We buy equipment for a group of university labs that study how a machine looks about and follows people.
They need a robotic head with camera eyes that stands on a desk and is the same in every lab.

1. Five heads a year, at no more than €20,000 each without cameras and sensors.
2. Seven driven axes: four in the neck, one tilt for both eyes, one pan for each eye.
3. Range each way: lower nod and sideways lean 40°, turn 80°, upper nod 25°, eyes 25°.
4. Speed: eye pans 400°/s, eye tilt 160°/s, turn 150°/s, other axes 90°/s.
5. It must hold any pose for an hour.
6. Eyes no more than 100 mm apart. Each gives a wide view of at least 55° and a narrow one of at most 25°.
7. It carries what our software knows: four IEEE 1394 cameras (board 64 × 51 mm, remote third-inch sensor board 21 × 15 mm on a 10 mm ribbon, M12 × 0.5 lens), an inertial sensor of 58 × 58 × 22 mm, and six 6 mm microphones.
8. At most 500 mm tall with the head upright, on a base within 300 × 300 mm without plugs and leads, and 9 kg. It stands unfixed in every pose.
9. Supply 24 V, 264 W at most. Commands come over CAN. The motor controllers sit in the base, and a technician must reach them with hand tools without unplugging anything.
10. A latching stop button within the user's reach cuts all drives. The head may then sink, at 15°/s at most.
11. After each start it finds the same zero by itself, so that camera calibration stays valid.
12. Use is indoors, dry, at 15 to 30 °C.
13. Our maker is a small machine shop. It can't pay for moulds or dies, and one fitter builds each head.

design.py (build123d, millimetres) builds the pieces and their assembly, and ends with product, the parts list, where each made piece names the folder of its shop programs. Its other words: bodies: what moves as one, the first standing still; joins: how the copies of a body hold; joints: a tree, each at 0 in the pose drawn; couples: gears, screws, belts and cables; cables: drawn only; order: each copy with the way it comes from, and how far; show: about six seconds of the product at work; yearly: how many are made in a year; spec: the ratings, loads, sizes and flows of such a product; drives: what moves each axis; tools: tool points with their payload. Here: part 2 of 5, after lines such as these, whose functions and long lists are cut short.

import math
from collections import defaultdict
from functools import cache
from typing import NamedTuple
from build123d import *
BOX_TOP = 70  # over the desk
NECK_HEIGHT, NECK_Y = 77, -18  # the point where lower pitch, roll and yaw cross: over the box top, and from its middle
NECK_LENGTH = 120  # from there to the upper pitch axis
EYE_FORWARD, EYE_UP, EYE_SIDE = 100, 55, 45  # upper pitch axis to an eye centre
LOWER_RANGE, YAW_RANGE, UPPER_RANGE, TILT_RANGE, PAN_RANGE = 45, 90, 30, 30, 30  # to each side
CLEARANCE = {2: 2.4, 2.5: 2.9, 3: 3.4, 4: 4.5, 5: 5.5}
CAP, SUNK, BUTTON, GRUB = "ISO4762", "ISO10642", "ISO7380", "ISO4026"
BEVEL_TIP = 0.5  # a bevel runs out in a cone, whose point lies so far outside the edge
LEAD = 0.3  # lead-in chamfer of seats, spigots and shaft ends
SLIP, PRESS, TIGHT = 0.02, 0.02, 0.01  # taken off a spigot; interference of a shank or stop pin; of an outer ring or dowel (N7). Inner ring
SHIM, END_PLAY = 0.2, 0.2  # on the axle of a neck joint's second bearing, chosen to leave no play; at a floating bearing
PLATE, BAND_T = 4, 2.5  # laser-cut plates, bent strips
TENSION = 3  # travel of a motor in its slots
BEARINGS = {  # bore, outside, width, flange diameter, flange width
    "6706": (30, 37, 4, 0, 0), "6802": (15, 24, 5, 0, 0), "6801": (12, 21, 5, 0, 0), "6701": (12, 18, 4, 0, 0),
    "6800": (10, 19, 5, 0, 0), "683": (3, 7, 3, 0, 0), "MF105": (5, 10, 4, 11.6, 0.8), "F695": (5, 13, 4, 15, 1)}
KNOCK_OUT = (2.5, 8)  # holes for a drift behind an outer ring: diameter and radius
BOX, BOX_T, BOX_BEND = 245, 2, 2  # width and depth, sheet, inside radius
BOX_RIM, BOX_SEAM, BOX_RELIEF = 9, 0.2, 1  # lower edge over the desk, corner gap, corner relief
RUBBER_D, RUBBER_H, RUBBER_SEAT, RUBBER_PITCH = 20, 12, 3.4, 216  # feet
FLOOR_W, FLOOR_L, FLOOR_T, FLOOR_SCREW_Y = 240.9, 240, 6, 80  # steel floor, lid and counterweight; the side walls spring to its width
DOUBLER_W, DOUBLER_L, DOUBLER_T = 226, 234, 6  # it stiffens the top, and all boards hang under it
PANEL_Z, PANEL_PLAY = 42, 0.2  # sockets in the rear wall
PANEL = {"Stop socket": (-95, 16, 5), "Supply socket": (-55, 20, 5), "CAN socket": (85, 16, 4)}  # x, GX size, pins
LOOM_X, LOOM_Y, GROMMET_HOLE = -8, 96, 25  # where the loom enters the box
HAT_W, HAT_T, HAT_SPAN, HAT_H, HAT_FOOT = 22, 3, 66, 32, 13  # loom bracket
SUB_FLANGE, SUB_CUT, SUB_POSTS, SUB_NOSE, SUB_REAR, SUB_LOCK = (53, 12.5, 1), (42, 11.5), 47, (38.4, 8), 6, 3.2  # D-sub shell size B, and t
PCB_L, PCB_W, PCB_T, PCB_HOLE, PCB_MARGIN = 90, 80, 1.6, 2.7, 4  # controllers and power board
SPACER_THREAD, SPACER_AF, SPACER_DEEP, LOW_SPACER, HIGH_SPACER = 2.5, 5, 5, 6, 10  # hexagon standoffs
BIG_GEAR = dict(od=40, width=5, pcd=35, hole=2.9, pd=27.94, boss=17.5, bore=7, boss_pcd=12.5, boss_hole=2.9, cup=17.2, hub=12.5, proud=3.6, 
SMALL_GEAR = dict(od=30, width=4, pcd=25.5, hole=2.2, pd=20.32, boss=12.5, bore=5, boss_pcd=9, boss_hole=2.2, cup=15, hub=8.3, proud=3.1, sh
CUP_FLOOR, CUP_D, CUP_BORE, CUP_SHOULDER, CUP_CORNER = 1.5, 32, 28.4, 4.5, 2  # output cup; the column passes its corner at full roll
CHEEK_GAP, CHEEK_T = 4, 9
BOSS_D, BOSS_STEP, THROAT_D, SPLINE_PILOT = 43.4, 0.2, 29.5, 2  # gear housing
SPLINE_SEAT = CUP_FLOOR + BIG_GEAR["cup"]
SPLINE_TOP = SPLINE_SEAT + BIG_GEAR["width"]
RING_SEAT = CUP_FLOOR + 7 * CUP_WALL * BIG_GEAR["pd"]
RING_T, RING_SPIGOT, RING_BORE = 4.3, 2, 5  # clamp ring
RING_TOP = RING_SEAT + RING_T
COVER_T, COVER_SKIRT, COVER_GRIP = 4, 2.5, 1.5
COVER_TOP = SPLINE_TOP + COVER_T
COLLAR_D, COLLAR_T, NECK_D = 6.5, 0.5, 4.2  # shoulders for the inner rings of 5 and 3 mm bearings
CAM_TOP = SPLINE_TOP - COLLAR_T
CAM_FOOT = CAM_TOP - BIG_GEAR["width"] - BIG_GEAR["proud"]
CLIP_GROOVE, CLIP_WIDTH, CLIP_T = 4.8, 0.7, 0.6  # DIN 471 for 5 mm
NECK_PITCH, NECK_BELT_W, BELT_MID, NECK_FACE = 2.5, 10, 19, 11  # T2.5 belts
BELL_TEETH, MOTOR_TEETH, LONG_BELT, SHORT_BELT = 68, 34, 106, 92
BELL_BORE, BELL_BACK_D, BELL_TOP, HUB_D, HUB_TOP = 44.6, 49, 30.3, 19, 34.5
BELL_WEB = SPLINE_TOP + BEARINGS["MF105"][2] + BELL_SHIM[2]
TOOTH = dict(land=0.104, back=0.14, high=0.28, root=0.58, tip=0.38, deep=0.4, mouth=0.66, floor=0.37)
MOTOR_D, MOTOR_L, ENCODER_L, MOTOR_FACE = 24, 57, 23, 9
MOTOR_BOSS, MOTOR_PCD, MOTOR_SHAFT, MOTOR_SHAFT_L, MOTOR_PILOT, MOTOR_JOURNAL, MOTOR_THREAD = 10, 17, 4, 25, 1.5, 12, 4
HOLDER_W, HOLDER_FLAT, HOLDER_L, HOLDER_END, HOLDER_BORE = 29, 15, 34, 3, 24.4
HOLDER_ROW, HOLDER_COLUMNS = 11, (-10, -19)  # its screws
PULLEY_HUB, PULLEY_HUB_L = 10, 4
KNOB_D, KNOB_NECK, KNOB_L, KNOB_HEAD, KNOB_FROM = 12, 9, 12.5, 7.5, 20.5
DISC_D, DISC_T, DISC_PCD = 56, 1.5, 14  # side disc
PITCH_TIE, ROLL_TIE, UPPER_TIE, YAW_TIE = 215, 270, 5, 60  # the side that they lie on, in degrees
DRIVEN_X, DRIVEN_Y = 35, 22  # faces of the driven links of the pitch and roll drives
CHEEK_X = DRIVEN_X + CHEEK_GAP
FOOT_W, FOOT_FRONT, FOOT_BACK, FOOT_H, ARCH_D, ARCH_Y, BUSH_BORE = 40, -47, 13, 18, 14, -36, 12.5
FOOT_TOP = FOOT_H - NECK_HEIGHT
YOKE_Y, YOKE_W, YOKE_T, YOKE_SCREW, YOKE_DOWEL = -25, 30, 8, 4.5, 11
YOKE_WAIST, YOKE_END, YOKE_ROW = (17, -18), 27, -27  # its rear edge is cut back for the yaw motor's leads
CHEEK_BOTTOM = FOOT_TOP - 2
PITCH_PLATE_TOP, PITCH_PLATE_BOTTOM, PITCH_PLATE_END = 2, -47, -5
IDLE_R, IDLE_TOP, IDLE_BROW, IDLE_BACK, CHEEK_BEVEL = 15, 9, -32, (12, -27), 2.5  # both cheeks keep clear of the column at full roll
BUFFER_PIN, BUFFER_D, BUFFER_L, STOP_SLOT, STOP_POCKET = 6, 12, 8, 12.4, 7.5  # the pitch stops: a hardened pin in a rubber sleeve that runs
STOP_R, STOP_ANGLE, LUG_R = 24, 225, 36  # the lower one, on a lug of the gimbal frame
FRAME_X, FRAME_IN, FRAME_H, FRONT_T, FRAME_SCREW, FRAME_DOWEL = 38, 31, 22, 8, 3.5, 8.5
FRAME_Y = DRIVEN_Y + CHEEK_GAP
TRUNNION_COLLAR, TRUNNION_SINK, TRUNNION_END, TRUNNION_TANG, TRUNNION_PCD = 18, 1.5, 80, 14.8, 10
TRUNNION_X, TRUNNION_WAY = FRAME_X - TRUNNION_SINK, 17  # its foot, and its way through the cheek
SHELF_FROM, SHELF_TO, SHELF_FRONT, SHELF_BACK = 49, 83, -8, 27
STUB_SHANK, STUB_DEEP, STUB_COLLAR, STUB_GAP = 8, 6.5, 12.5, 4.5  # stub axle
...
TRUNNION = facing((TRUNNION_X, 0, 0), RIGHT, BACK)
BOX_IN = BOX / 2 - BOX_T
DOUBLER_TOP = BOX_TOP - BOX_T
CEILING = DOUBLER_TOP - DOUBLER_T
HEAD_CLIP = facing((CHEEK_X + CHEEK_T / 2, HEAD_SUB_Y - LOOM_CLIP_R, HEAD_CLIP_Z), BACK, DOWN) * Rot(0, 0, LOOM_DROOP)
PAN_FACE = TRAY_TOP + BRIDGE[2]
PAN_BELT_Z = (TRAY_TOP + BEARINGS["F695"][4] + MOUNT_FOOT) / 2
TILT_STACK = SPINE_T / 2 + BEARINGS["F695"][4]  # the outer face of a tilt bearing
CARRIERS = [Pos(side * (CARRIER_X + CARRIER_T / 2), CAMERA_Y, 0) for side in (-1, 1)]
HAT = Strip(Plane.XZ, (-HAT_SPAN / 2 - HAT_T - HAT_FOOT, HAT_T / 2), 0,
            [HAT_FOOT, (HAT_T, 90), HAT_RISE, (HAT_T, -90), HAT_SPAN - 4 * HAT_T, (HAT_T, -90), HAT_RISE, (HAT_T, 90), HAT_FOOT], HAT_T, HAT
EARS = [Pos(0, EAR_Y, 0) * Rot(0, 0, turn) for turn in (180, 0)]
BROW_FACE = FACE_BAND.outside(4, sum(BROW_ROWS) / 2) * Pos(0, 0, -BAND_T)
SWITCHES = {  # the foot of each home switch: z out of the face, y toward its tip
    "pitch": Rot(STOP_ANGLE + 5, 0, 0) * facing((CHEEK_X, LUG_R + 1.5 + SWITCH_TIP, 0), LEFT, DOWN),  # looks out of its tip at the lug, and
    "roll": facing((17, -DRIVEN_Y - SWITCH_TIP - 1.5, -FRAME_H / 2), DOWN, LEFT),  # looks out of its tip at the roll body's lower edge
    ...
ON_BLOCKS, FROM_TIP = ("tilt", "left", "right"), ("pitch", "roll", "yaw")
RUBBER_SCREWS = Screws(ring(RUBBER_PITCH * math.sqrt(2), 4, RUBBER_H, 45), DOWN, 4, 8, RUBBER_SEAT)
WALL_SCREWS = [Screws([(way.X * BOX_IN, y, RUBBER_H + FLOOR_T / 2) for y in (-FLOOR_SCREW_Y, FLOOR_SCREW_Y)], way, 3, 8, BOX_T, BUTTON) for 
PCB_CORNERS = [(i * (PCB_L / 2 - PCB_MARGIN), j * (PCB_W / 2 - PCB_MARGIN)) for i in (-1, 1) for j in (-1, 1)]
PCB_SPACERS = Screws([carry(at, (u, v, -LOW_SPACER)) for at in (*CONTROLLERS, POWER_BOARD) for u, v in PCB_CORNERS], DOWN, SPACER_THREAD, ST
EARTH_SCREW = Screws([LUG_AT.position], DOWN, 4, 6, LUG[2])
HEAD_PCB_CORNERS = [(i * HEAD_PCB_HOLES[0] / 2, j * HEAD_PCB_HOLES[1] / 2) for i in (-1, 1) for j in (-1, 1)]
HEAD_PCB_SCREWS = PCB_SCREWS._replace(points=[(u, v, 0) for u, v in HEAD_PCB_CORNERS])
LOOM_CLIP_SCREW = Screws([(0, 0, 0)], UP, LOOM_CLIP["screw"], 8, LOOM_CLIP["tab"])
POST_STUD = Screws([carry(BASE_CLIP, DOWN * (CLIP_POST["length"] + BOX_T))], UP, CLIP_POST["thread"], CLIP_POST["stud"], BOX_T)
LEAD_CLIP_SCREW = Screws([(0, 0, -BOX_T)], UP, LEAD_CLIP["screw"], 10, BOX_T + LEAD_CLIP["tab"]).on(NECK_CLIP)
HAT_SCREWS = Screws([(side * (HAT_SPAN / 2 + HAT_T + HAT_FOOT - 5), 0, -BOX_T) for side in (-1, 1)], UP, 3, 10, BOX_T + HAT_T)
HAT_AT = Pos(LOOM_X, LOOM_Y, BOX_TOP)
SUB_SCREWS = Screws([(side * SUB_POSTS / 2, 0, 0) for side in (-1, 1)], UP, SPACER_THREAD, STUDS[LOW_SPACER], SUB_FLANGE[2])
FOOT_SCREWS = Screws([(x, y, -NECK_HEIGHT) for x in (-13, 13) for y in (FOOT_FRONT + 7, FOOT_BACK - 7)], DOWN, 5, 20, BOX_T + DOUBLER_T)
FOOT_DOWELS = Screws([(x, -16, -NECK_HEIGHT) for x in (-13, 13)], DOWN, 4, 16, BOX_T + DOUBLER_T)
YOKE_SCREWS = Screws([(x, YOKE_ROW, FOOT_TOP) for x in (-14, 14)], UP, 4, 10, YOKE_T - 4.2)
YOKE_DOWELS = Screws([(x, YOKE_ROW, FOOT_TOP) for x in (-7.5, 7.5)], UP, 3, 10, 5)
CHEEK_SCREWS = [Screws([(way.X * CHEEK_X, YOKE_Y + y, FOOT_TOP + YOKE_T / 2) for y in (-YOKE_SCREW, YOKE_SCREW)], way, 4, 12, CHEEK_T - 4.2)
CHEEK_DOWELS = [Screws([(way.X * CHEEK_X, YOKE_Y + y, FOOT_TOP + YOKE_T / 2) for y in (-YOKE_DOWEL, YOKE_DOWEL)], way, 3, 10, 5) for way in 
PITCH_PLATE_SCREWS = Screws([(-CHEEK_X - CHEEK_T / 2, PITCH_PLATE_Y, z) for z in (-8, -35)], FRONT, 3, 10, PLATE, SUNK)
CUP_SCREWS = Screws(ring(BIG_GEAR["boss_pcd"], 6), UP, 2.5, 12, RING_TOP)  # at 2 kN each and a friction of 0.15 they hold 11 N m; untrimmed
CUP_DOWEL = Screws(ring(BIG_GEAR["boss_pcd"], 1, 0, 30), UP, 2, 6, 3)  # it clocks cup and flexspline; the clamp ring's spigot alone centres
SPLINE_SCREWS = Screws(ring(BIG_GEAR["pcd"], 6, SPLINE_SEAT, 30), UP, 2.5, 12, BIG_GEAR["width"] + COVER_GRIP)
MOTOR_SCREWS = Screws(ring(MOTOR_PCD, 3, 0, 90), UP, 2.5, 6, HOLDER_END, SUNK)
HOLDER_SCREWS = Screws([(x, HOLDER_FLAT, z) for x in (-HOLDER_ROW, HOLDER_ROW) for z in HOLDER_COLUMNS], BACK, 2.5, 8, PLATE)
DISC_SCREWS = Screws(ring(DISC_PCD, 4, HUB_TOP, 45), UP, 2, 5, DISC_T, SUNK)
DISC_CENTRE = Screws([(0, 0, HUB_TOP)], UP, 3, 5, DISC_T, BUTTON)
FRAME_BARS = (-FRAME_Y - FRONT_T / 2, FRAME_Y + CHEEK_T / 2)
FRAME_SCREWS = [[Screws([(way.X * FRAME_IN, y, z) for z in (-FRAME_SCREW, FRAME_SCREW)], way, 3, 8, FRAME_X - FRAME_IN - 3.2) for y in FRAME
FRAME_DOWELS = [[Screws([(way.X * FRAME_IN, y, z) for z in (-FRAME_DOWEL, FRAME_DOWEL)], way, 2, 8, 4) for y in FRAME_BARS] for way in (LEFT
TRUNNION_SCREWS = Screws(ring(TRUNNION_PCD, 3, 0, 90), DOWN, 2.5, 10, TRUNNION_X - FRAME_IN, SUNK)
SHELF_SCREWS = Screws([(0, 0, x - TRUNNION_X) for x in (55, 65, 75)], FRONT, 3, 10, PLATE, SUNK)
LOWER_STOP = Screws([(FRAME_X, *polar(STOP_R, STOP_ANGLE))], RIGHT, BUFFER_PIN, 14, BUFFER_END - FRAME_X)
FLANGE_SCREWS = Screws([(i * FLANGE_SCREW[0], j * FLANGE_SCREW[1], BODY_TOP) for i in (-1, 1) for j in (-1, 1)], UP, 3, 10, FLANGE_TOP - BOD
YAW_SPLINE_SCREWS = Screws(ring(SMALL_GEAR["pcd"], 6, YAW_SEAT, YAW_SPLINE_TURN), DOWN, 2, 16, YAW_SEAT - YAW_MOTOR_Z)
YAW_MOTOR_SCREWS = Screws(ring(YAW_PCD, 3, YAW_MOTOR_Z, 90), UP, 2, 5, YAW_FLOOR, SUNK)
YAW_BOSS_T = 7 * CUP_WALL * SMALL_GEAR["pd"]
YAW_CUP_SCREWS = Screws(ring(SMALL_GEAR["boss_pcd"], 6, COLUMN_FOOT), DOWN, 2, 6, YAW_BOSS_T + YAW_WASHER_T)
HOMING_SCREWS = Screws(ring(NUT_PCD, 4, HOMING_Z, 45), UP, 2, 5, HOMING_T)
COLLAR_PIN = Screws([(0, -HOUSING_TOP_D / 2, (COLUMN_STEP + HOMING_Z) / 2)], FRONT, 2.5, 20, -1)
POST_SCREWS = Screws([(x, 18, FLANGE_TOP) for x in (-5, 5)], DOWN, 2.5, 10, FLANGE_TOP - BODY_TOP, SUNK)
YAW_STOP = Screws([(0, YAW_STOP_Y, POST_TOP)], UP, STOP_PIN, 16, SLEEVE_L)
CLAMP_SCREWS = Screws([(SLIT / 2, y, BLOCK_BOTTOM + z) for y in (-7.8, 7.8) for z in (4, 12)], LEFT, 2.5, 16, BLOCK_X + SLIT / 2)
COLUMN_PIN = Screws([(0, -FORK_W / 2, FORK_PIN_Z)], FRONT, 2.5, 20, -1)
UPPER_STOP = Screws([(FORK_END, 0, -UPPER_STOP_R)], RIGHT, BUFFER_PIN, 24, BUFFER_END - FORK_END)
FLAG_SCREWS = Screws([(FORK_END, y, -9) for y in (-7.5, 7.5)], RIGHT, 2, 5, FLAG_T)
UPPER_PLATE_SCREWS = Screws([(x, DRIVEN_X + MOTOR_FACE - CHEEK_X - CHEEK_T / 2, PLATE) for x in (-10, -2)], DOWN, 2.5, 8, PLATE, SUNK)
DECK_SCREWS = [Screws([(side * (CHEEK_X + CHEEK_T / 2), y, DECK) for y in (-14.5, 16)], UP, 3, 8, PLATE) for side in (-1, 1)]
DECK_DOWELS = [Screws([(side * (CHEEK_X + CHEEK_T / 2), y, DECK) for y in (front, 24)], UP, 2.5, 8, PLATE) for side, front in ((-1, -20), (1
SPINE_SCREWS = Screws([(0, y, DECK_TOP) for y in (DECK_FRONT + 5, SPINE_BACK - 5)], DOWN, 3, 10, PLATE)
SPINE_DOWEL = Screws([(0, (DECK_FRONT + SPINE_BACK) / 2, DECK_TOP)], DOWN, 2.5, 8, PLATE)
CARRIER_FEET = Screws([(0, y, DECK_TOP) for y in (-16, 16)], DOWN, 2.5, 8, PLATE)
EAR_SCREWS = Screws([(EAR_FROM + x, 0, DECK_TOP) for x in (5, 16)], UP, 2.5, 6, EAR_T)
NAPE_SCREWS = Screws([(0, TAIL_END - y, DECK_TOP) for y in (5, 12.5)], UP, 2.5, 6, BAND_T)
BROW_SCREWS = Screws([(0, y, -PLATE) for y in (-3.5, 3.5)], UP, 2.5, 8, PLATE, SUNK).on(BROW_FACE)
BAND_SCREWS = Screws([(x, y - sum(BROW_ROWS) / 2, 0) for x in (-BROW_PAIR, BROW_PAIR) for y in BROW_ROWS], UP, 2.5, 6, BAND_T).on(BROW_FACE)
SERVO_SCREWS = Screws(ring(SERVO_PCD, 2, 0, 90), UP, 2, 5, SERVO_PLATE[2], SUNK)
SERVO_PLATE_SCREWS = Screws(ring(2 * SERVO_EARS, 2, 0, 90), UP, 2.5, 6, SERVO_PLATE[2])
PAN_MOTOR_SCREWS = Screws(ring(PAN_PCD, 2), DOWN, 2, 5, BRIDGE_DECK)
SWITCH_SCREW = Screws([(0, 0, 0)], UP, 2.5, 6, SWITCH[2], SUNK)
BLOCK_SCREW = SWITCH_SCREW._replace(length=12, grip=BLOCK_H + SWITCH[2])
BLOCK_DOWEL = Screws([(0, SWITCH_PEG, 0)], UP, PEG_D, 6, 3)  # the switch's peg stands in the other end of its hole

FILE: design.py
BAR_SCREWS = Screws([(0, side * CAMERA_HOLES[1] / 2, -2 * CAMERA[2] - HIGH_SPACER) for side in (-1, 1)], UP, SPACER_THREAD, 20, 2 * CAMERA[2] + HIGH_SPACER + BAR_FOOT)  # through both bars and boards


class Motor(NamedTuple):
    d: float
    length: float
    joint: float  # from its face to the seam of encoder or gearhead
    boss: float
    shaft: float
    reach: float
    screws: Screws
    flat: float = 0  # depth of the flat on a geared shaft
    outlet: float | None = None  # the side that its leads leave on, in degrees; without one they leave the end


class Pulley(NamedTuple):
    pitch: float
    teeth: int
    face: float
    flange: float
    bore: float
    hub: float
    below: float  # from the middle of the teeth to each end
    above: float
    grub: tuple = ()  # its set screw: thread, length, height

    @property
    def grub_at(self):
        return facing((self.bore / 2, 0, self.grub[2]), RIGHT)


MOTORS = {"Neck motor": Motor(MOTOR_D, MOTOR_L + ENCODER_L, MOTOR_L, MOTOR_BOSS, MOTOR_SHAFT, MOTOR_SHAFT_L, MOTOR_SCREWS),
          "Yaw motor": Motor(YAW_MOTOR_D, YAW_MOTOR_L + YAW_ENCODER_L, YAW_MOTOR_L, YAW_BOSS, SMALL_GEAR["shaft"], YAW_SEAT - YAW_MOTOR_Z, YAW_MOTOR_SCREWS, outlet=YAW_TIE),
          "Tilt servo": Motor(SERVO_D, SERVO_L, SERVO_D, SERVO_BOSS, MOTOR_SHAFT, SERVO_SHAFT_L, SERVO_SCREWS),
          "Pan motor": Motor(PAN_MOTOR_D, PAN_MOTOR_L, PAN_GEAR_L, PAN_BOSS, PAN_MOTOR_SHAFT, PAN_FACE - TRAY_TOP - 0.8, PAN_MOTOR_SCREWS, SHAFT_FLAT, outlet=0)}
PULLEYS = {"Motor pulley": Pulley(NECK_PITCH, MOTOR_TEETH, NECK_FACE, 0.7, MOTOR_SHAFT, PULLEY_HUB, 6.5, 6.5 + PULLEY_HUB_L, (2.5, 3, 8.4)),
           "Tilt pulley": Pulley(TILT_PITCH, TILT_TEETH, TILT_BELT_W + 0.5, 0.5, BEARINGS["F695"][0], COLLAR_D, TILT_BELT_X - TILT_STACK - TILT_SHIM[2], ARM_X - TILT_BELT_X - END_PLAY),
           "Servo pulley": Pulley(TILT_PITCH, SERVO_TEETH, TILT_BELT_W + 0.5, 0.5, MOTOR_SHAFT, COLLAR_D, 3.8, 4.6),
           "Pan pulley": Pulley(PAN_PITCH, PAN_TEETH, PAN_BELT_W + 0.5, 0.5, PAN_MOTOR_SHAFT, NECK_D, MOUNT_FOOT - PAN_BELT_Z, MOUNT_FOOT - PAN_BELT_Z, (2, 3, 0))}
PULLEYS["Eye pulley"] = PULLEYS["Pan pulley"]._replace(bore=BEARINGS["F695"][0], hub=COLLAR_D, grub=(2, 2.5, 0))
BELTS = {"Neck belt": (NECK_PITCH, LONG_BELT, BELL_TEETH, MOTOR_TEETH, NECK_BELT_W), "Upper pitch belt": (NECK_PITCH, SHORT_BELT, BELL_TEETH, MOTOR_TEETH, NECK_BELT_W),
         "Tilt belt": (TILT_PITCH, TILT_BELT, TILT_TEETH, SERVO_TEETH, TILT_BELT_W), "Pan belt": (PAN_PITCH, PAN_BELT, PAN_TEETH, PAN_TEETH, PAN_BELT_W)}


# ================================================================ base
@cache
def make_base_box():
    flat, corner = BOX / 2 - BOX_T - BOX_BEND, BOX_T + BOX_BEND
    with BuildPart() as box:
        with Locations((0, 0, BOX_TOP)):
            Box(2 * flat, 2 * flat, BOX_T, align=BELOW)
        for turn in (0, 90, 180, 270):
            side = Plane(Rot(0, 0, turn) * Plane.YZ.location)
            with BuildSketch(side):  # the bend
                with Locations((flat, BOX_TOP - corner)):
                    Circle(corner)
                    Circle(BOX_BEND, mode=Mode.SUBTRACT)
                    Rectangle(corner, corner, align=Align.MIN, mode=Mode.INTERSECT)
            extrude(amount=flat - BOX_RELIEF, both=True)
            with BuildSketch(side):  # the wall; front and rear cover the edges of the sides
                with Locations((BOX_IN, BOX_RIM)):
                    Rectangle(BOX_T, BOX_TOP - corner - BOX_RIM, align=Align.MIN)
            extrude(amount=BOX_IN - BOX_SEAM if turn % 180 else BOX / 2, both=True)
        for x, size, _ in PANEL.values():
            holes([(x, BOX / 2, PANEL_Z)], BACK, size + PANEL_PLAY, BOX_T, through=True)
        holes([(LOOM_X, LOOM_Y, BOX_TOP)], UP, GROMMET_HOLE, BOX_T, through=True)
        holes([ARCH.position], UP, ARCH_D, BOX_T, through=True)
        for screws in (*WALL_SCREWS, HAT_SCREWS.on(HAT_AT), POST_STUD, LEAD_CLIP_SCREW, FOOT_SCREWS.on(NECK), FOOT_DOWELS.on(NECK)):
            passed(screws._replace(grip=BOX_T))
    return box.part


@cache
def make_floor_plate():
    with BuildPart() as floor:
        with BuildSketch(Plane.XY.offset(RUBBER_H)):
            RectangleRounded(FLOOR_W, FLOOR_L, 4)
        extrude(amount=FLOOR_T)
        tapped(RUBBER_SCREWS, FLOOR_T)
        for screws in WALL_SCREWS:
            tapped(screws._replace(points=screws.at(FLOOR_W / 2 - BOX_IN)))
    return floor.part


@cache
def make_doubler():
    with BuildPart() as doubler:
        with BuildSketch(Plane.XY.offset(CEILING)):
            RectangleRounded(DOUBLER_W, DOUBLER_L, 6)
        extrude(amount=DOUBLER_T)
        holes([(LOOM_X, LOOM_Y, DOUBLER_TOP)], UP, GROMMET_HOLE + 7, DOUBLER_T, through=True)
        holes([carry(ARCH, DOWN * BOX_T)], UP, ARCH_D, DOUBLER_T, through=True)
        passed(FOOT_SCREWS.on(NECK), under=BOX_T)
        clocked(FOOT_DOWELS._replace(points=FOOT_DOWELS.at(BOX_T)).on(NECK), DOUBLER_T)
        for screws in (HAT_SCREWS.on(HAT_AT), POST_STUD, LEAD_CLIP_SCREW, PCB_SPACERS, EARTH_SCREW):
            tapped(screws, DOUBLER_T)
    return doubler.part


@cache
def make_loom_bracket():
    with BuildPart() as hat:
        extrude(HAT.section(), amount=HAT_W / 2, both=True)
        with BuildSketch(Plane.XY.offset(HAT_H)):
            RectangleRounded(*SUB_CUT, 2)
        extrude(amount=-HAT_T, mode=Mode.SUBTRACT)
        passed(HAT_SCREWS, under=BOX_T)
        tapped(SUB_SCREWS.on(Pos(0, 0, HAT_H)), HAT_T)
    return hat.part


def circuit_board(size, corners, locks=()):
    with BuildPart() as board:
        with BuildSketch():
            Rectangle(*size)
            with Locations(*corners):
                Circle(PCB_HOLE / 2, mode=Mode.SUBTRACT)
            for at in locks:
                with Locations(at):
                    Circle(SUB_LOCK / 2, mode=Mode.SUBTRACT)
        extrude(amount=PCB_T)
    return board.part


def make_motor_controller():
    return circuit_board((PCB_L, PCB_W), PCB_CORNERS)


def make_power_board():
    return circuit_board((PCB_L, PCB_W), PCB_CORNERS)


def make_head_board():
    return circuit_board(HEAD_PCB, HEAD_PCB_CORNERS, [(x, HEAD_SUB_Y - HEAD_PCB_Y) for x, *_ in SUB_SCREWS.points])


# ================================================================ the drive that three joints share
def gear_housing(drive):
    """On a cheek: the boss with the output bearing's seat on its inner side and the circular spline's on the outer."""
    inner, out = carry(drive.axis, (0, 0, CHEEK_GAP)), swing(drive.axis, UP)
    with Locations(drive.axis * Pos(0, 0, CHEEK_GAP + CHEEK_T)):
        Cylinder(BOSS_D / 2 - BOSS_STEP, SPLINE_SEAT + SPLINE_PILOT - CHEEK_GAP - CHEEK_T, align=ABOVE)
    holes([carry(drive.axis, (0, 0, SPLINE_SEAT + SPLINE_PILOT))], out, BIG_GEAR["od"], SPLINE_PILOT, "seat")
    holes([carry(drive.axis, (0, 0, SPLINE_SEAT))], out, THROAT_D, SPLINE_SEAT - CHEEK_GAP, "recess", True)
    bearing_seat(inner, -out, "6706", shim=0)
    tapped(SPLINE_SCREWS.on(drive.axis))


def driven_face(drive, wall=0):
    """On a driven link: the pilot, the threads and the dowel of the output cup."""
    reamed([drive.axis.position], swing(drive.axis, UP), BIG_GEAR["bore"], wall or RING_SPIGOT + 0.5, bool(wall), BIG_GEAR["bore"] + 2 * LEAD)
    tapped(CUP_SCREWS.on(drive.axis), wall)
    doweled(CUP_DOWEL.on(drive.axis), wall)


def switch_seat(axis, wall=0):
    """The thread of a home switch, and the hole for its peg or for the dowel of its block."""
    at = SWITCHES[axis]
    tapped(SWITCH_SCREW.on(at), wall)
    if axis in ON_BLOCKS:
        doweled(BLOCK_DOWEL.on(at), wall)
    else:
        reamed(BLOCK_DOWEL.on(at).points, swing(at, UP), PEG_D, PEG_L + 0.5)


@cache
def make_output_cup():
    bore, _, width, *_ = BEARINGS["6706"]
    top, hole = CUP_SHOULDER + width, BIG_GEAR["bore"] / 2
    with BuildPart() as cup:
        revolve(half_section((hole, 0), (CUP_D / 2, 0, CUP_CORNER), (CUP_D / 2, CUP_SHOULDER), (bore / 2, CUP_SHOULDER), (bore / 2, top, LEAD),
                             (CUP_BORE / 2, top), (CUP_BORE / 2, CUP_FLOOR, CUP_CORNER / 2), (hole, CUP_FLOOR, LEAD)), Axis.Z)
        passed(CUP_SCREWS._replace(grip=CUP_FLOOR))
        clocked(CUP_DOWEL, CUP_FLOOR)
    return cup.part


@cache
def make_clamp_ring():
    seat, width = BEARINGS["683"][1] - TIGHT, BEARINGS["683"][2]
    spigot, rim = (BIG_GEAR["bore"] - SLIP) / 2, BIG_GEAR["boss"] / 2
    with BuildPart() as clamp:
        revolve(half_section((RING_BORE / 2, -RING_SPIGOT), (spigot, -RING_SPIGOT, LEAD), (spigot, RING_SEAT), (rim, RING_SEAT, LEAD), (rim, RING_TOP, LEAD),
                             (seat / 2, RING_TOP, LEAD), (seat / 2, RING_TOP - width), (RING_BORE / 2, RING_TOP - width)), Axis.Z)
        passed(CUP_SCREWS, under=RING_SEAT)
    return clamp.part


@cache
def make_input_shaft():
    journal, _, width, *_ = BEARINGS["683"]
    r, step, end = BIG_GEAR["shaft"] / 2, RING_TOP + END_PLAY, HUB_TOP - 0.5
    with BuildPart() as shaft:
        revolve(half_section((0, RING_TOP - width), (journal / 2, RING_TOP - width, LEAD), (journal / 2, step), (NECK_D / 2, step), (NECK_D / 2, RING_TOP + 1), (r, RING_TOP + 2),
                             (r, CAM_FOOT - CLIP_WIDTH), (CLIP_GROOVE / 2, CAM_FOOT - CLIP_WIDTH), (CLIP_GROOVE / 2, CAM_FOOT), (r, CAM_FOOT),
                             (r, CAM_TOP), (COLLAR_D / 2, CAM_TOP), (COLLAR_D / 2, SPLINE_TOP), (r, SPLINE_TOP), (r, end, LEAD), (0, end)), Axis.Z)
        tapped(DISC_CENTRE._replace(points=[(0, 0, end)]))
    return shaft.part


@cache
def make_gear_cover():
    seat, flange = BEARINGS["MF105"][1] - TIGHT, BEARINGS["MF105"][4]
    skirt, pilot = SPLINE_TOP - COVER_SKIRT, BIG_GEAR["od"] / 2
    with BuildPart() as cover:
        revolve(half_section((seat / 2, SPLINE_TOP + flange, LEAD), (THROAT_D / 2, SPLINE_TOP + flange), (THROAT_D / 2, SPLINE_TOP), (pilot, SPLINE_TOP), (pilot, skirt, LEAD),
                             (BOSS_D / 2 - BOSS_STEP, skirt, LEAD), (BOSS_D / 2 - BOSS_STEP, COVER_TOP, LEAD), (seat / 2, COVER_TOP)), Axis.Z)
        passed(SPLINE_SCREWS, COVER_TOP - SPLINE_SEAT, BIG_GEAR["width"])
    return cover.part


BELL_GRUBS = [facing((*polar(HUB_D / 2, a), (BELL_TOP + HUB_TOP) / 2), (*polar(1, a), 0)) for a in (0, 90)]


@cache
def make_bell_pulley():
    r, bore = pitch_r(BELL_TEETH, NECK_PITCH) - TOOTH["land"] * NECK_PITCH, BIG_GEAR["shaft"] / 2
    low, high = BELT_MID - NECK_FACE / 2, BELT_MID + NECK_FACE / 2
    with BuildPart() as bell:
        revolve(half_section((bore, BELL_WEB), (BELL_BORE / 2, BELL_WEB), (BELL_BORE / 2, low, LEAD), (r, low), (r, high), (BELL_BACK_D / 2, high),
                             (BELL_BACK_D / 2, BELL_TOP, 2), (HUB_D / 2, BELL_TOP), (HUB_D / 2, HUB_TOP, LEAD), (bore, HUB_TOP)), Axis.Z)
        extrude(Pos(0, 0, low) * grooves(BELL_TEETH, NECK_PITCH), amount=NECK_FACE, dir=UP, mode=Mode.SUBTRACT)
        tapped(DISC_SCREWS, HUB_TOP - BELL_WEB)
        for grub in BELL_GRUBS:
            threaded([grub.position], swing(grub, UP), 2.5, HUB_D / 2 - 2, True)
    return bell.part


@cache
def make_motor_holder():
    r = HOLDER_W / 2
    with BuildPart() as holder:
        with BuildSketch(Plane.XY.offset(HOLDER_END)):
            Circle(r)
            contour((r, 0), (r, HOLDER_FLAT, 0.5), (-r, HOLDER_FLAT, 0.5), (-r, 0))
        extrude(amount=-HOLDER_L)
        holes([(0, 0, HOLDER_END - HOLDER_L)], DOWN, HOLDER_BORE, HOLDER_L - HOLDER_END, "recess")
        holes([(0, 0, HOLDER_END)], UP, MOTOR_BOSS, HOLDER_END, "seat", True)
        passed(MOTOR_SCREWS)
        tapped(HOLDER_SCREWS)
    return holder.part


KNOB_GRUB = facing((0, KNOB_NECK / 2, KNOB_FROM + 2.5), BACK)


@cache
def make_hand_knob():
    top = KNOB_FROM + KNOB_L
    with BuildPart() as knob:
        revolve(half_section((MOTOR_SHAFT / 2, KNOB_FROM, LEAD), (KNOB_NECK / 2, KNOB_FROM, LEAD), (KNOB_NECK / 2, top - KNOB_HEAD), (KNOB_D / 2, top - KNOB_HEAD, 1),
                             (KNOB_D / 2, top, 2), (MOTOR_SHAFT / 2, top, LEAD)), Axis.Z)
        threaded([KNOB_GRUB.position], BACK, 2.5, KNOB_NECK / 2 - 1, True)
    return knob.part


@cache
def make_side_disc():
    with BuildPart() as disc:
        with BuildSketch(Plane.XY.offset(HUB_TOP)):
            Circle(DISC_D / 2)
        extrude(amount=DISC_T)
        passed(DISC_CENTRE)
        passed(DISC_SCREWS)
    return disc.part


@cache
def make_stub_axle():
    bore, _, width, *_ = BEARINGS["6800"]
    shank = (STUB_SHANK + PRESS) / 2
    with BuildPart() as stub:
        revolve(half_section((0, -STUB_DEEP), (shank, -STUB_DEEP, LEAD), (shank, 0), (STUB_COLLAR / 2, 0), (STUB_COLLAR / 2, STUB_GAP),
                             (bore / 2, STUB_GAP), (bore / 2, STUB_GAP + width, LEAD), (0, STUB_GAP + width)), Axis.Z)
    return stub.part


# ================================================================ lower neck
@cache
def make_neck_foot():
    with BuildPart() as foot:
        with BuildSketch(Plane.XY.offset(-NECK_HEIGHT)):
            with Locations((0, (FOOT_FRONT + FOOT_BACK) / 2)):
                RectangleRounded(FOOT_W, FOOT_BACK - FOOT_FRONT, 1)
        extrude(amount=FOOT_H)
        holes([(0, ARCH_Y, -NECK_HEIGHT)], DOWN, ARCH_D + 1, FOOT_H - 1.5, "recess")
        holes([(0, FOOT_FRONT, FOOT_TOP - FOOT_H / 2)], FRONT, ARCH_D - 1, ARCH_Y - FOOT_FRONT)
        tapped(FOOT_SCREWS)
        tapped(YOKE_SCREWS)
        doweled(FOOT_DOWELS)
        doweled(YOKE_DOWELS)
    return foot.part


@cache
def make_yoke_bar():
    front, back = YOKE_Y - YOKE_W / 2, YOKE_Y + YOKE_W / 2
    half = [(CHEEK_X, front), (CHEEK_X, back), (YOKE_END, back, 3), (*YOKE_WAIST, 8)]
    with BuildPart() as bar:
        with BuildSketch(Plane.XY.offset(FOOT_TOP)):
            contour(*half, *[(-x, *rest) for x, *rest in half[::-1]])
        extrude(amount=YOKE_T)
        passed(YOKE_SCREWS, YOKE_T)
        located(YOKE_DOWELS, YOKE_T)
        for screws, dowels in zip(CHEEK_SCREWS, CHEEK_DOWELS):
            tapped(screws)
            doweled(dowels)
    return bar.part

@cache
def make_gear_cheek():
    heel, brow = (YOKE_Y + YOKE_W / 2 + 1, CHEEK_BOTTOM), (PITCH_PLATE_Y, PITCH_PLATE_TOP)
    with BuildPart() as cheek:
        with BuildSketch(face := Plane.YZ.offset(-CHEEK_X)) as outline:
            Circle(BOSS_D / 2)
            contour((*heel, 3), tangent(heel, BOSS_D / 2, 1), (0, PITCH_PLATE_TOP), (*brow, 2), (PITCH_PLATE_Y, CHEEK_BOTTOM, 2))
            fillet(outline.vertices().sort_by_distance((-BOSS_D / 2, PITCH_PLATE_TOP))[0], 6.5)
        extrude(amount=-CHEEK_T)
        bevel(Edge.make_circle(BOSS_D / 2 + BEVEL_TIP, face, 25, 150), RIGHT, CHEEK_BEVEL)
        gear_housing(PITCH_DRIVE)
        passed(CHEEK_SCREWS[0], CHEEK_T)
        located(CHEEK_DOWELS[0], CHEEK_T)
        tapped(PITCH_PLATE_SCREWS)
    return cheek.part


def stop_pocket(r, middle, reach):
    """The arc that a buffer runs in; it touches half a degree past the range. It is blind, so that no finger gets in from outside."""
    with BuildSketch(Plane.YZ.offset(CHEEK_X)) as arc:
        SlotArc(Edge.make_three_point_arc(*[polar(r, middle + a) for a in (-reach, 0, reach)]), STOP_SLOT)
    extrude(arc.sketch, amount=STOP_POCKET, mode=Mode.SUBTRACT)


@cache
def make_bearing_cheek():
    heel, front = (YOKE_Y + YOKE_W / 2 + 1, CHEEK_BOTTOM), YOKE_Y - YOKE_W / 2 - 1
    with BuildPart() as cheek:
        with BuildSketch(Plane.YZ.offset(CHEEK_X)) as outline:
            Circle(IDLE_R)
            contour((*heel, 3), (*IDLE_BACK, 10), tangent(IDLE_BACK, IDLE_R, 1), (0, IDLE_TOP), (IDLE_BROW, IDLE_TOP, 10), (front, -IDLE_R, 10), (front, CHEEK_BOTTOM, 2))
            fillet(outline.vertices().sort_by_distance((-IDLE_R, IDLE_TOP))[0], 6)
        extrude(amount=CHEEK_T)
        stop_pocket(STOP_R, STOP_ANGLE, LOWER_RANGE)
        bearing_seat((CHEEK_X, 0, 0), LEFT, "6802")
        holes([(CHEEK_X + CHEEK_T, 0, 0)], RIGHT, TRUNNION_WAY, CHEEK_T - BEARINGS["6802"][2] - SHIM - 1, "recess", True)
        passed(CHEEK_SCREWS[1], CHEEK_T)
        located(CHEEK_DOWELS[1], CHEEK_T)
        switch_seat("pitch", CHEEK_T)
    return cheek.part


@cache
def make_pitch_motor_plate():
    face = Plane.XZ.offset(-PITCH_PLATE_Y)
    with BuildPart() as plate:
        with BuildSketch(face):
            contour(*[(x, z, 2) for x, z in ((-DECK_X, PITCH_PLATE_BOTTOM), (PITCH_PLATE_END, PITCH_PLATE_BOTTOM), (PITCH_PLATE_END, PITCH_PLATE_TOP), (-DECK_X, PITCH_PLATE_TOP))])
            motor_slots(PITCH_DRIVE.motor, HOLDER_SCREWS, face)
        extrude(amount=PLATE)
        passed(PITCH_PLATE_SCREWS)
    return plate.part


def side_bar(side):
    """A side of the gimbal frame, with the seat of its roll pad and the holes of its corner joints. The right one has the lug of the pitch stop."""
    inward, front = (RIGHT, LEFT)[side], -FRAME_Y - FRONT_T
    with BuildSketch(Plane.YZ.offset((-FRAME_X, FRAME_IN)[side])) as outline:
        if side:
            Circle(LUG_R)
            with Locations((front, 0)):
                Rectangle(-front - FRAME_H / 2, LUG_R, align=(Align.MIN, Align.MAX), mode=Mode.INTERSECT)
        with Locations(((CHEEK_T - FRONT_T) / 2, 0)):
            RectangleRounded(2 * FRAME_Y + FRONT_T + CHEEK_T, FRAME_H, 0.5)
        if side:
            fillet(outline.vertices().sort_by_distance((-FRAME_H / 2, -FRAME_H / 2))[0], 5.5)
    extrude(outline.sketch, amount=FRAME_X - FRAME_IN)
    bevel(Edge.make_line(*[(-inward.X * FRAME_IN, y, FRAME_H / 2 + BEVEL_TIP) for y in (-ROLL_PAD[1] / 2 - 1, ROLL_PAD[1] / 2 + 1)]), inward, ROLL_SEAT)
    for screws, dowels in zip(FRAME_SCREWS[side], FRAME_DOWELS[side]):
        passed(screws, FRAME_X - FRAME_IN)
        located(dowels, FRAME_X - FRAME_IN)


@cache
def make_gimbal_gear_side():
    with BuildPart() as bar:
        side_bar(0)
        holes([(-FRAME_X, 0, 0)], LEFT, CUP_D + 1, FRAME_X - DRIVEN_X, "recess")
        driven_face(PITCH_DRIVE, DRIVEN_X - FRAME_IN)
    return bar.part


@cache
def make_gimbal_trunnion_side():
    with BuildPart() as bar:
        side_bar(1)
        holes([(FRAME_X, 0, 0)], RIGHT, TRUNNION_COLLAR, TRUNNION_SINK, "seat")
        passed(TRUNNION_SCREWS.on(TRUNNION))
        reamed(LOWER_STOP.points, RIGHT, BUFFER_PIN - PRESS, FRAME_X - FRAME_IN, True)
    return bar.part


def bar_ends(end):
    for side in (0, 1):
        tapped(FRAME_SCREWS[side][end])
        doweled(FRAME_DOWELS[side][end])


@cache
def make_gimbal_front():
    with BuildPart() as bar:
        with Locations((0, FRAME_BARS[0], 0)):
            Box(2 * FRAME_IN, FRONT_T, FRAME_H)
        bearing_seat((0, -FRAME_Y, 0), BACK, "6800")
        bar_ends(0)
        switch_seat("roll")
    return bar.part


@cache
def make_gimbal_rear():
    with BuildPart() as bar:
        with BuildSketch(Plane.XZ.offset(-FRAME_Y)) as outline:
            Rectangle(2 * FRAME_IN, FRAME_H)
            Circle(BOSS_D / 2)
            fillet(outline.vertices().filter_by(lambda v: BOSS_D / 4 < abs(v.X) < BOSS_D / 2), 6.5)
        extrude(amount=-CHEEK_T)
        gear_housing(ROLL_DRIVE)
        bar_ends(1)
    return bar.part


@cache
def make_trunnion():
    bore, _, width, *_ = BEARINGS["6802"]
    collar, shoulder, end = (TRUNNION_COLLAR - SLIP) / 2, CHEEK_X + 0.5 - TRUNNION_X, TRUNNION_END - TRUNNION_X
    with BuildPart() as trunnion:
        revolve(half_section((0, 0), (collar, 0, LEAD), (collar, shoulder), (bore / 2, shoulder), (bore / 2, shoulder + width),
                             (TRUNNION_TANG / 2, shoulder + width + 1), (TRUNNION_TANG / 2, end, 0.5), (0, end)), Axis.Z)
        with Locations((0, 0, SHELF_FROM - TRUNNION_X)):  # the flat that the roll motor's shelf hangs on
            Box(bore, bore, end, align=(Align.CENTER, Align.MAX, Align.MIN), mode=Mode.SUBTRACT)
        tapped(TRUNNION_SCREWS)
        tapped(SHELF_SCREWS, TRUNNION_TANG / 2)
    return trunnion.part


@cache
def make_roll_motor_shelf():
    face = Plane.XY.offset(-PLATE)
    with BuildPart() as shelf:
        with BuildSketch(face):
            contour(*[(x, y, 2) for x, y in ((SHELF_FROM, SHELF_FRONT), (SHELF_TO, SHELF_FRONT), (SHELF_TO, SHELF_BACK), (SHELF_FROM, SHELF_BACK))])
            motor_slots(ROLL_DRIVE.motor, HOLDER_SCREWS, face)
            with Locations(*[(SHELF_FROM, ROLL_DRIVE.motor.position.Y + z) for z in HOLDER_COLUMNS]):  # the inner slots run out at the edge
                Rectangle(3 * TENSION, CLEARANCE[HOLDER_SCREWS.d], mode=Mode.SUBTRACT)
        extrude(amount=PLATE)
        passed(SHELF_SCREWS.on(TRUNNION))
    return shelf.part


@cache
def make_roll_body():
    top = BODY_TOP + BODY_SPIGOT
    with BuildPart() as body:
        with BuildSketch(Plane.XY.offset(BODY_BOTTOM)):
            RectangleRounded(2 * BODY_X, 2 * DRIVEN_Y, 4)
        extrude(amount=BODY_TOP - BODY_BOTTOM)
        with Locations((0, 0, BODY_TOP)):
            Cylinder((HOUSING_FOOT - SLIP) / 2, BODY_SPIGOT, align=ABOVE)
        chamfer(body.edges().group_by(Axis.Z)[-1], LEAD)
        holes([(0, 0, BODY_BOTTOM)], DOWN, SMALL_GEAR["od"], YAW_SEAT - BODY_BOTTOM, "seat")
        holes([(0, 0, YAW_SEAT)], DOWN, YAW_THROAT, top - YAW_SEAT, "recess", True)
        tapped(YAW_SPLINE_SCREWS, top - YAW_SEAT)
        tapped(FLANGE_SCREWS)
        driven_face(ROLL_DRIVE)
        holes([(*LEAD_AT, BODY_BOTTOM)], DOWN, LEAD_HOLE, BODY_TOP - BODY_BOTTOM, through=True)
        reamed([(0, -DRIVEN_Y, 0)], FRONT, STUB_SHANK, DRIVEN_Y - SMALL_GEAR["od"] / 2 + 0.6, True, STUB_SHANK + 2 * LEAD)
    return body.part


YAW_CAM_TURN = 45
YAW_GRUB_Z = YAW_SEAT - SMALL_GEAR["width"] - SMALL_GEAR["proud"] / 2


@cache
def make_yaw_motor_flange():
    r, top, floor = (SMALL_GEAR["od"] - SLIP) / 2, YAW_SEAT - SMALL_GEAR["width"], YAW_MOTOR_Z + YAW_FLOOR
    with BuildPart() as flange:
        revolve(half_section((YAW_BOSS / 2, YAW_MOTOR_Z), (r, YAW_MOTOR_Z, LEAD), (r, top, LEAD), (YAW_THROAT / 2, top), (YAW_THROAT / 2, floor), (YAW_BOSS / 2, floor)), Axis.Z)
        holes(YAW_SPLINE_SCREWS.at(YAW_SPLINE_SCREWS.grip), DOWN, SMALL_GEAR["hole"], top - YAW_MOTOR_Z, through=True)
        passed(YAW_MOTOR_SCREWS)
        for a in (YAW_CAM_TURN, YAW_CAM_TURN + 90):  # ways for the key to the wave generator's set screws
            holes([(*polar(r, a), YAW_GRUB_Z)], Vector(polar(1, a)), YAW_KEY_HOLE, r - YAW_THROAT / 2 + 0.5, through=True)
    return flange.part


@cache
def make_yaw_clamp_washer():
    top = COLUMN_FOOT - YAW_BOSS_T
    with BuildPart() as washer:
        revolve(half_section((0, top - YAW_WASHER_T), (YAW_WASHER_D / 2, top - YAW_WASHER_T), (YAW_WASHER_D / 2, top, 0.7), (0, top)), Axis.Z)
        holes(YAW_CUP_SCREWS.at(YAW_CUP_SCREWS.grip), DOWN, SMALL_GEAR["boss_hole"], YAW_WASHER_T, through=True)
    return washer.part


@cache
def make_column_housing():
    low, high, width = BEARINGS["6801"][1] - TIGHT, BEARINGS["6701"][1] - TIGHT, BEARINGS["6801"][2]
    pilot = BODY_TOP + BODY_SPIGOT + 0.3
    with BuildPart() as housing:
        revolve(half_section((HOUSING_FOOT / 2, BODY_TOP, LEAD), (FLANGE_D / 2, BODY_TOP, LEAD), (FLANGE_D / 2, FLANGE_TOP, 1.5), (HOUSING_FOOT / 2, FLANGE_TOP), (HOUSING_D / 2, FLANGE_TOP + 3),
                             (HOUSING_D / 2, HOUSING_WAIST), HOUSING_KNEE, (HOUSING_TOP_D / 2, HOUSING_TOP), (high / 2, HOUSING_TOP, LEAD), (high / 2, TOP_BEARING), (HOUSING_BORE / 2, TOP_BEARING),
                             (HOUSING_BORE / 2, LOW_BEARING + width), (low / 2, LOW_BEARING + width), (low / 2, LOW_BEARING - 0.5), (YAW_THROAT / 2, LOW_BEARING - 1.5),
                             (YAW_THROAT / 2, pilot), (HOUSING_FOOT / 2, pilot)), Axis.Z)
        with Locations((0, (FLANGE_FRONT + FLANGE_BACK) / 2, BODY_TOP)):  # flats, which clear the gimbal frame
            Box(FLANGE_D + 1, FLANGE_BACK - FLANGE_FRONT, HOUSING_TOP, align=ABOVE, mode=Mode.INTERSECT)
        passed(FLANGE_SCREWS)
        passed(POST_SCREWS)
        holes([(*LEAD_AT, BODY_TOP)], DOWN, LEAD_HOLE, FLANGE_TOP - BODY_TOP, through=True)
    return housing.part


COLUMN_THREAD = (HOUSING_TOP + 1.6, COLUMN_STEP)


@cache
def make_column():
    r, spigot, top = BEARINGS["6801"][0] / 2, (SMALL_GEAR["bore"] - SLIP) / 2, (COLUMN_D - SLIP) / 2
    with BuildPart() as column:
        revolve(half_section((0, COLUMN_FOOT - 1.5), (spigot, COLUMN_FOOT - 1.5, LEAD), (spigot, COLUMN_FOOT), (COLUMN_FLANGE / 2, COLUMN_FOOT, LEAD), (COLUMN_FLANGE / 2, LOW_BEARING), (r, LOW_BEARING),
                             (r, HOUSING_TOP - 0.4), (COLUMN_RELIEF / 2, HOUSING_TOP - 0.4), (COLUMN_RELIEF / 2, COLUMN_THREAD[0]), (r, COLUMN_THREAD[0]), (r, COLUMN_STEP, 0.7),
                             (top, COLUMN_STEP), (top, COLUMN_TOP, 0.5), (0, COLUMN_TOP)), Axis.Z)
        tapped(YAW_CUP_SCREWS)
        holes([(0, -top, z) for z in (NECK_LENGTH + FORK_PIN_Z, COLLAR_PIN.points[0][2])], FRONT, COLUMN_PIN.d, 2 * top, through=True)
    return column.part


@cache
def make_column_spacer():
    bore, _, width, *_ = BEARINGS["6801"]
    with BuildPart() as spacer:
        revolve(half_section((bore / 2, LOW_BEARING + width), (COLUMN_FLANGE / 2, LOW_BEARING + width), (COLUMN_FLANGE / 2, TOP_BEARING), (bore / 2, TOP_BEARING)), Axis.Z)
    return spacer.part


NUT_GRUB = facing((-HOUSING_TOP_D / 2, 0, NUT_TOP - 2.8), LEFT)


@cache
def make_locknut():
    r = BEARINGS["6701"][0] / 2
    with BuildPart() as nut:
        revolve(half_section((r, HOUSING_TOP), (NUT_NOSE / 2, HOUSING_TOP), (NUT_NOSE / 2, HOUSING_TOP + 0.5), (HOUSING_TOP_D / 2, HOUSING_TOP + 0.5, LEAD),
                             (HOUSING_TOP_D / 2, NUT_TOP, LEAD), (r, NUT_TOP)), Axis.Z)
        holes(ring(NUT_PCD, 4, NUT_TOP, 45), UP, 2, 3)  # for a pin spanner
        threaded([NUT_GRUB.position], LEFT, 2.5, HOUSING_TOP_D / 2 - r + 0.5, True)
    return nut.part


@cache
def make_stop_collar():
    """Pinned to the column, it clocks the homing disc and ends the yaw range."""
    r, (tip, face, (x, back)) = HOUSING_TOP_D / 2, COLLAR_EAR
    with BuildPart() as collar:
        with BuildSketch(Plane.XY.offset(COLUMN_STEP)) as outline:
            Circle(r)
            contour((tip, face, 0.5), (x, back, 2), tangent((x, back), r, -1), tangent((-x, back), r, 1), (-x, back, 2), (-tip, face, 0.5))
            fillet([outline.vertices().sort_by_distance((side * r, face))[0] for side in (-1, 1)], 2.1)
        extrude(amount=HOMING_Z - COLUMN_STEP)
        reamed([(0, 0, HOMING_Z)], UP, COLUMN_D, HOMING_Z - COLUMN_STEP, True)
        tapped(HOMING_SCREWS, HOMING_Z - COLUMN_STEP)
        holes(COLLAR_PIN.points, FRONT, COLLAR_PIN.d, 2 * r, through=True)
    return collar.part


@cache
def make_stop_post():
    front, back = POST_HEAD
    with BuildPart() as post:
        with BuildSketch(Plane.YZ):
            contour((POST_FRONT, FLANGE_TOP), (FLANGE_BACK, FLANGE_TOP), (FLANGE_BACK, POST_CHIN - 8, 8), (back, POST_CHIN, 3), (back, POST_TOP, 0.5), (front, POST_TOP, 0.5),
                    (front, POST_CHIN, 3), (POST_FRONT, POST_CHIN - 8, 8))
        extrude(amount=POST_W / 2, both=True)
        tapped(POST_SCREWS)
        reamed(YAW_STOP.points, UP, STOP_PIN - PRESS, YAW_STOP.length - YAW_STOP.grip)
        switch_seat("yaw")
    return post.part


@cache
def make_homing_disc():
    with BuildPart() as disc:
        with BuildSketch(Plane.XY.offset(HOMING_Z)):
            Circle(HOMING_D / 2)
            Circle(COLUMN_D / 2 + 0.25, mode=Mode.SUBTRACT)
            with Locations((HOMING_D / 2, 0)):
                SlotOverall(2 * NOTCH_L, NOTCH_W, mode=Mode.SUBTRACT)
        extrude(amount=HOMING_T)
        passed(HOMING_SCREWS)
    return disc.part


@cache
def make_stop_pad():
    with BuildPart() as pad:
        with BuildSketch():
            RectangleRounded(*PAD[:2], 0.5)
        extrude(amount=PAD[2])
    return pad.part


@cache
def make_roll_pad():
    with BuildPart() as pad:
        with BuildSketch():
            RectangleRounded(*ROLL_PAD[:2], 0.5)
        extrude(amount=ROLL_PAD[2])
    return pad.part


@cache
def make_switch_block():
    with BuildPart() as block:
        with BuildSketch():
            with Locations((0, SWITCH_TIP)):
                RectangleRounded(*SWITCH[:2], 1, align=(Align.CENTER, Align.MAX))
        extrude(amount=BLOCK_H)
        passed(BLOCK_SCREW._replace(grip=BLOCK_H, kind=CAP))
        located(BLOCK_DOWEL, BLOCK_H)
    return block.part


# ================================================================ upper neck and skull
@cache
def make_neck_fork():
    with BuildPart() as fork:
        with BuildSketch(Plane.XZ):
            contour((-BLOCK_X, BLOCK_BOTTOM, 1), (BLOCK_X, BLOCK_BOTTOM, 1), (GUSSET_X, FORK_HEEL, 5), (FORK_END, FORK_HEEL, 1), (FORK_END, FORK_TOP, 1), (FORK_IN, FORK_TOP, 1), (FORK_IN, FORK_FLOOR, 4.5),
                    (-FRAME_IN, FORK_FLOOR, 4.5), (-FRAME_IN, FORK_TOP, 1), (-DRIVEN_X, FORK_TOP, 1), (-DRIVEN_X, FORK_BASE, 1), (-BLOCK_X, FORK_BASE, 4.5))
            with Locations((0, BLOCK_BOTTOM)):
                SlotOverall(2 * (SLIT_TOP - BLOCK_BOTTOM), SLIT, rotation=90, mode=Mode.SUBTRACT)
        extrude(amount=FORK_W / 2, both=True)
        reamed([(0, 0, BLOCK_BOTTOM)], DOWN, COLUMN_D, FORK_FLOOR - BLOCK_BOTTOM, True, COLUMN_D + 2 * LEAD)
        passed(CLAMP_SCREWS, under=SLIT)
        tapped(CLAMP_SCREWS)
        holes(COLUMN_PIN.points, FRONT, COLUMN_PIN.d, FORK_W, through=True, sink=COLUMN_PIN.d + 2 * LEAD)
        driven_face(UPPER_DRIVE, DRIVEN_X - FRAME_IN)
        reamed([(FORK_END, 0, 0)], RIGHT, STUB_SHANK, FORK_END - FORK_IN, True, STUB_SHANK + 2 * LEAD)
        reamed(UPPER_STOP.points, RIGHT, BUFFER_PIN - PRESS, UPPER_STOP.length - UPPER_STOP.grip)
        tapped(FLAG_SCREWS)
    return fork.part


@cache
def make_homing_flag():
    """On the fork's end. The radial edge of its sector trips the home switch; its half disc keeps fingers out of the stop's pocket."""
    with BuildPart() as flag:
        with BuildSketch(Plane.YZ.offset(FORK_END)) as outline:
            with BuildLine():
                Polyline((-GUARD_R, 0), (FLAG_R, 0))
                CenterArc((0, 0), FLAG_R, 0, -FLAG_SECTOR)
                Line(polar(FLAG_R, -FLAG_SECTOR), polar(GUARD_R, -FLAG_SECTOR))
                CenterArc((0, 0), GUARD_R, -FLAG_SECTOR, FLAG_SECTOR - 180)
            make_face()
            Circle(FLAG_HUB)
            fillet(outline.vertices(), FLAG_T)
        extrude(amount=FLAG_T)
        holes([(FORK_END + FLAG_T, 0, 0)], RIGHT, STUB_COLLAR + 0.2, FLAG_T, through=True)
        holes(UPPER_STOP.at(FLAG_T), RIGHT, BUFFER_PIN + 0.4, FLAG_T, through=True)
        passed(FLAG_SCREWS)
    return flag.part


@cache
def make_head_gear_cheek():
    low, high = (tuple(UPPER_PLATE.from_local_coords((x, 0, PLATE)))[1:] for x in (-UPPER_SEAT / 2, UPPER_SEAT / 2))
    nose, heel = (high[0] + (high[1] - DECK) / math.tan(math.radians(UPPER_LEAN)), DECK), (HEAD_CHEEK_BACK, DECK - 8)
    with BuildPart() as cheek:
        with BuildSketch(Plane.YZ.offset(-CHEEK_X)):
            Circle(BOSS_D / 2)
            contour((*nose, 1.5), (*low, 6.5), tangent(low, BOSS_D / 2, 1), tangent(heel, BOSS_D / 2, -1), (*heel, 5), (HEAD_CHEEK_BACK, DECK, 1))
        extrude(amount=-CHEEK_T)
        gear_housing(UPPER_DRIVE)
        tapped(UPPER_PLATE_SCREWS.on(UPPER_PLATE.location))
        tapped(DECK_SCREWS[0])
        doweled(DECK_DOWELS[0])
    return cheek.part


@cache
def make_head_bearing_cheek():
    with BuildPart() as cheek:
        with BuildSketch(Plane.YZ.offset(CHEEK_X)):
            contour((-20, DECK, 1), (-20, -HEAD_IDLE_R, 14), (18, -HEAD_IDLE_R, 14), (HEAD_CLIP.position.Y, -10, 5), (HEAD_CLIP.position.Y, DECK, 1))
        extrude(amount=CHEEK_T)
        stop_pocket(UPPER_STOP_R, 270, UPPER_RANGE)
        with Locations((CHEEK_X, REBATE_Y, 0)):
            Box(REBATE, HEAD_IDLE_R, 2 * HEAD_IDLE_R, align=(Align.MIN, Align.MIN, Align.CENTER), mode=Mode.SUBTRACT)
        bearing_seat((CHEEK_X, 0, 0), LEFT, "6800")
        holes([(CHEEK_X + CHEEK_T, y, 0) for y in (-KNOCK_OUT[1], KNOCK_OUT[1])], RIGHT, KNOCK_OUT[0], CHEEK_T - BEARINGS["6800"][2] - SHIM - 0.5, through=True)
        switch_seat("upper", CHEEK_T - REBATE)
        tapped(LOOM_CLIP_SCREW.on(HEAD_CLIP))
        tapped(DECK_SCREWS[1])
        doweled(DECK_DOWELS[1])
    return cheek.part


@cache
def make_upper_motor_plate():
    with BuildPart() as plate:
        with BuildSketch(UPPER_PLATE):
            with Locations((0, DRIVEN_X + MOTOR_FACE - DECK_X)):
                RectangleRounded(UPPER_PLATE_W, UPPER_PLATE_L, 2, align=(Align.CENTER, Align.MIN))
            motor_slots(UPPER_DRIVE.motor, HOLDER_SCREWS, UPPER_PLATE)
        extrude(amount=PLATE)
        passed(UPPER_PLATE_SCREWS.on(UPPER_PLATE.location))
    return plate.part


@cache
def make_head_plate():
    half = [(DECK_X, DECK_FRONT, 3), (DECK_X, HEAD_SUB_Y, 5), (CARRIER_X, DECK_BACK, 5), (TAIL_W / 2, DECK_BACK, 4), (TAIL_W / 2, TAIL_END, 3)]
    with BuildPart() as plate:
        with BuildSketch(Plane.XY.offset(DECK)):
            contour(*half, *[(-x, y, r) for x, y, r in half[::-1]])
            with Locations((0, WINDOW_Y)):
                RectangleRounded(*WINDOW, 6, mode=Mode.SUBTRACT)
            with Locations((0, HEAD_SUB_Y)):
                RectangleRounded(*HEAD_SUB_CUT, 2, mode=Mode.SUBTRACT)
        extrude(amount=PLATE)
        for screws in (*DECK_SCREWS, SPINE_SCREWS, *[CARRIER_FEET.on(at) for at in CARRIERS]):
            passed(screws)
        for dowels in (*DECK_DOWELS, SPINE_DOWEL):
            located(dowels, PLATE)
        for screws in (HEAD_PCB_SCREWS.on(Pos(0, HEAD_PCB_Y, DECK_TOP)), NAPE_SCREWS, *[EAR_SCREWS.on(at) for at in EARS]):
            tapped(screws, PLATE)
    return plate.part


@cache
def make_spine():
    brow = [tuple(carry(BROW_FACE, (0, y, -PLATE - z)))[1:] for y, z in ((8, 12), (8, 0), (-8, 0), (-8, 12))]
    tip = [tuple(carry(LOOKING_UP, (0, TRAY_FRONT - PAD[2] - y, z)))[1:] for y, z in ((3, FINGER_FACE[1]), (0, FINGER_FACE[1]), (0, FINGER_FACE[0]))]
    top, under = EYE_UP + NOSE_R, EYE_UP - NOSE_R
    front, back = (y - EYE_FORWARD for y in FINGER)
    with BuildPart() as spine:
        with BuildSketch(Plane.YZ.offset(-SPINE_T / 2)):
            contour((DECK_FRONT, DECK_TOP), (SPINE_BACK, DECK_TOP), (SPINE_BACK, top + 8, 12), (*brow[0], 8), brow[1], brow[2], (*brow[3], 8), (SERVO_Y - 8, top + 12, 5), (SERVO_Y - 20, top, 5),
                    (NOSE_Y, top, 3), (NOSE_Y, under + 2, 3), (front, under - 4, 5), (front, under - 18, 10), (*tip[0], 1), (*tip[1], 0.5), (*tip[2], 0.5), (back, under, 5), (SERVO_Y - 20, under, 5))
        extrude(amount=SPINE_T)
        with BuildSketch(Plane(SERVO)):  # the tilt servo slides in this window
            SlotCenterToCenter(TENSION, SERVO_D + 1)
        extrude(amount=-SPINE_T, mode=Mode.SUBTRACT)
        holes([(-SPINE_T / 2, -EYE_FORWARD, EYE_UP)], LEFT, BEARINGS["F695"][1] - TIGHT, SPINE_T, "seat", True)
        tapped(SERVO_PLATE_SCREWS.on(SERVO), SPINE_T)
        switch_seat("tilt", SPINE_T)
        tapped(SPINE_SCREWS)
        tapped(BROW_SCREWS)
        doweled(SPINE_DOWEL)
    return spine.part


@cache
def make_servo_plate():
    with BuildPart() as plate:
        with BuildSketch():
            RectangleRounded(*SERVO_PLATE[:2], 4)
            motor_slots(Location(), SERVO_PLATE_SCREWS, Plane.XY)
        extrude(amount=SERVO_PLATE[2])
        reamed([(0, 0, SERVO_PLATE[2])], UP, SERVO_BOSS, SERVO_PLATE[2], True)
        passed(SERVO_SCREWS)
    return plate.part


@cache
def make_brow_plate():
    with BuildPart() as plate:
        with BuildSketch(Plane(BROW_FACE)):
            RectangleRounded(*BROW, 2)
        extrude(amount=-PLATE)
        passed(BROW_SCREWS)
        tapped(BAND_SCREWS, PLATE)
    return plate.part
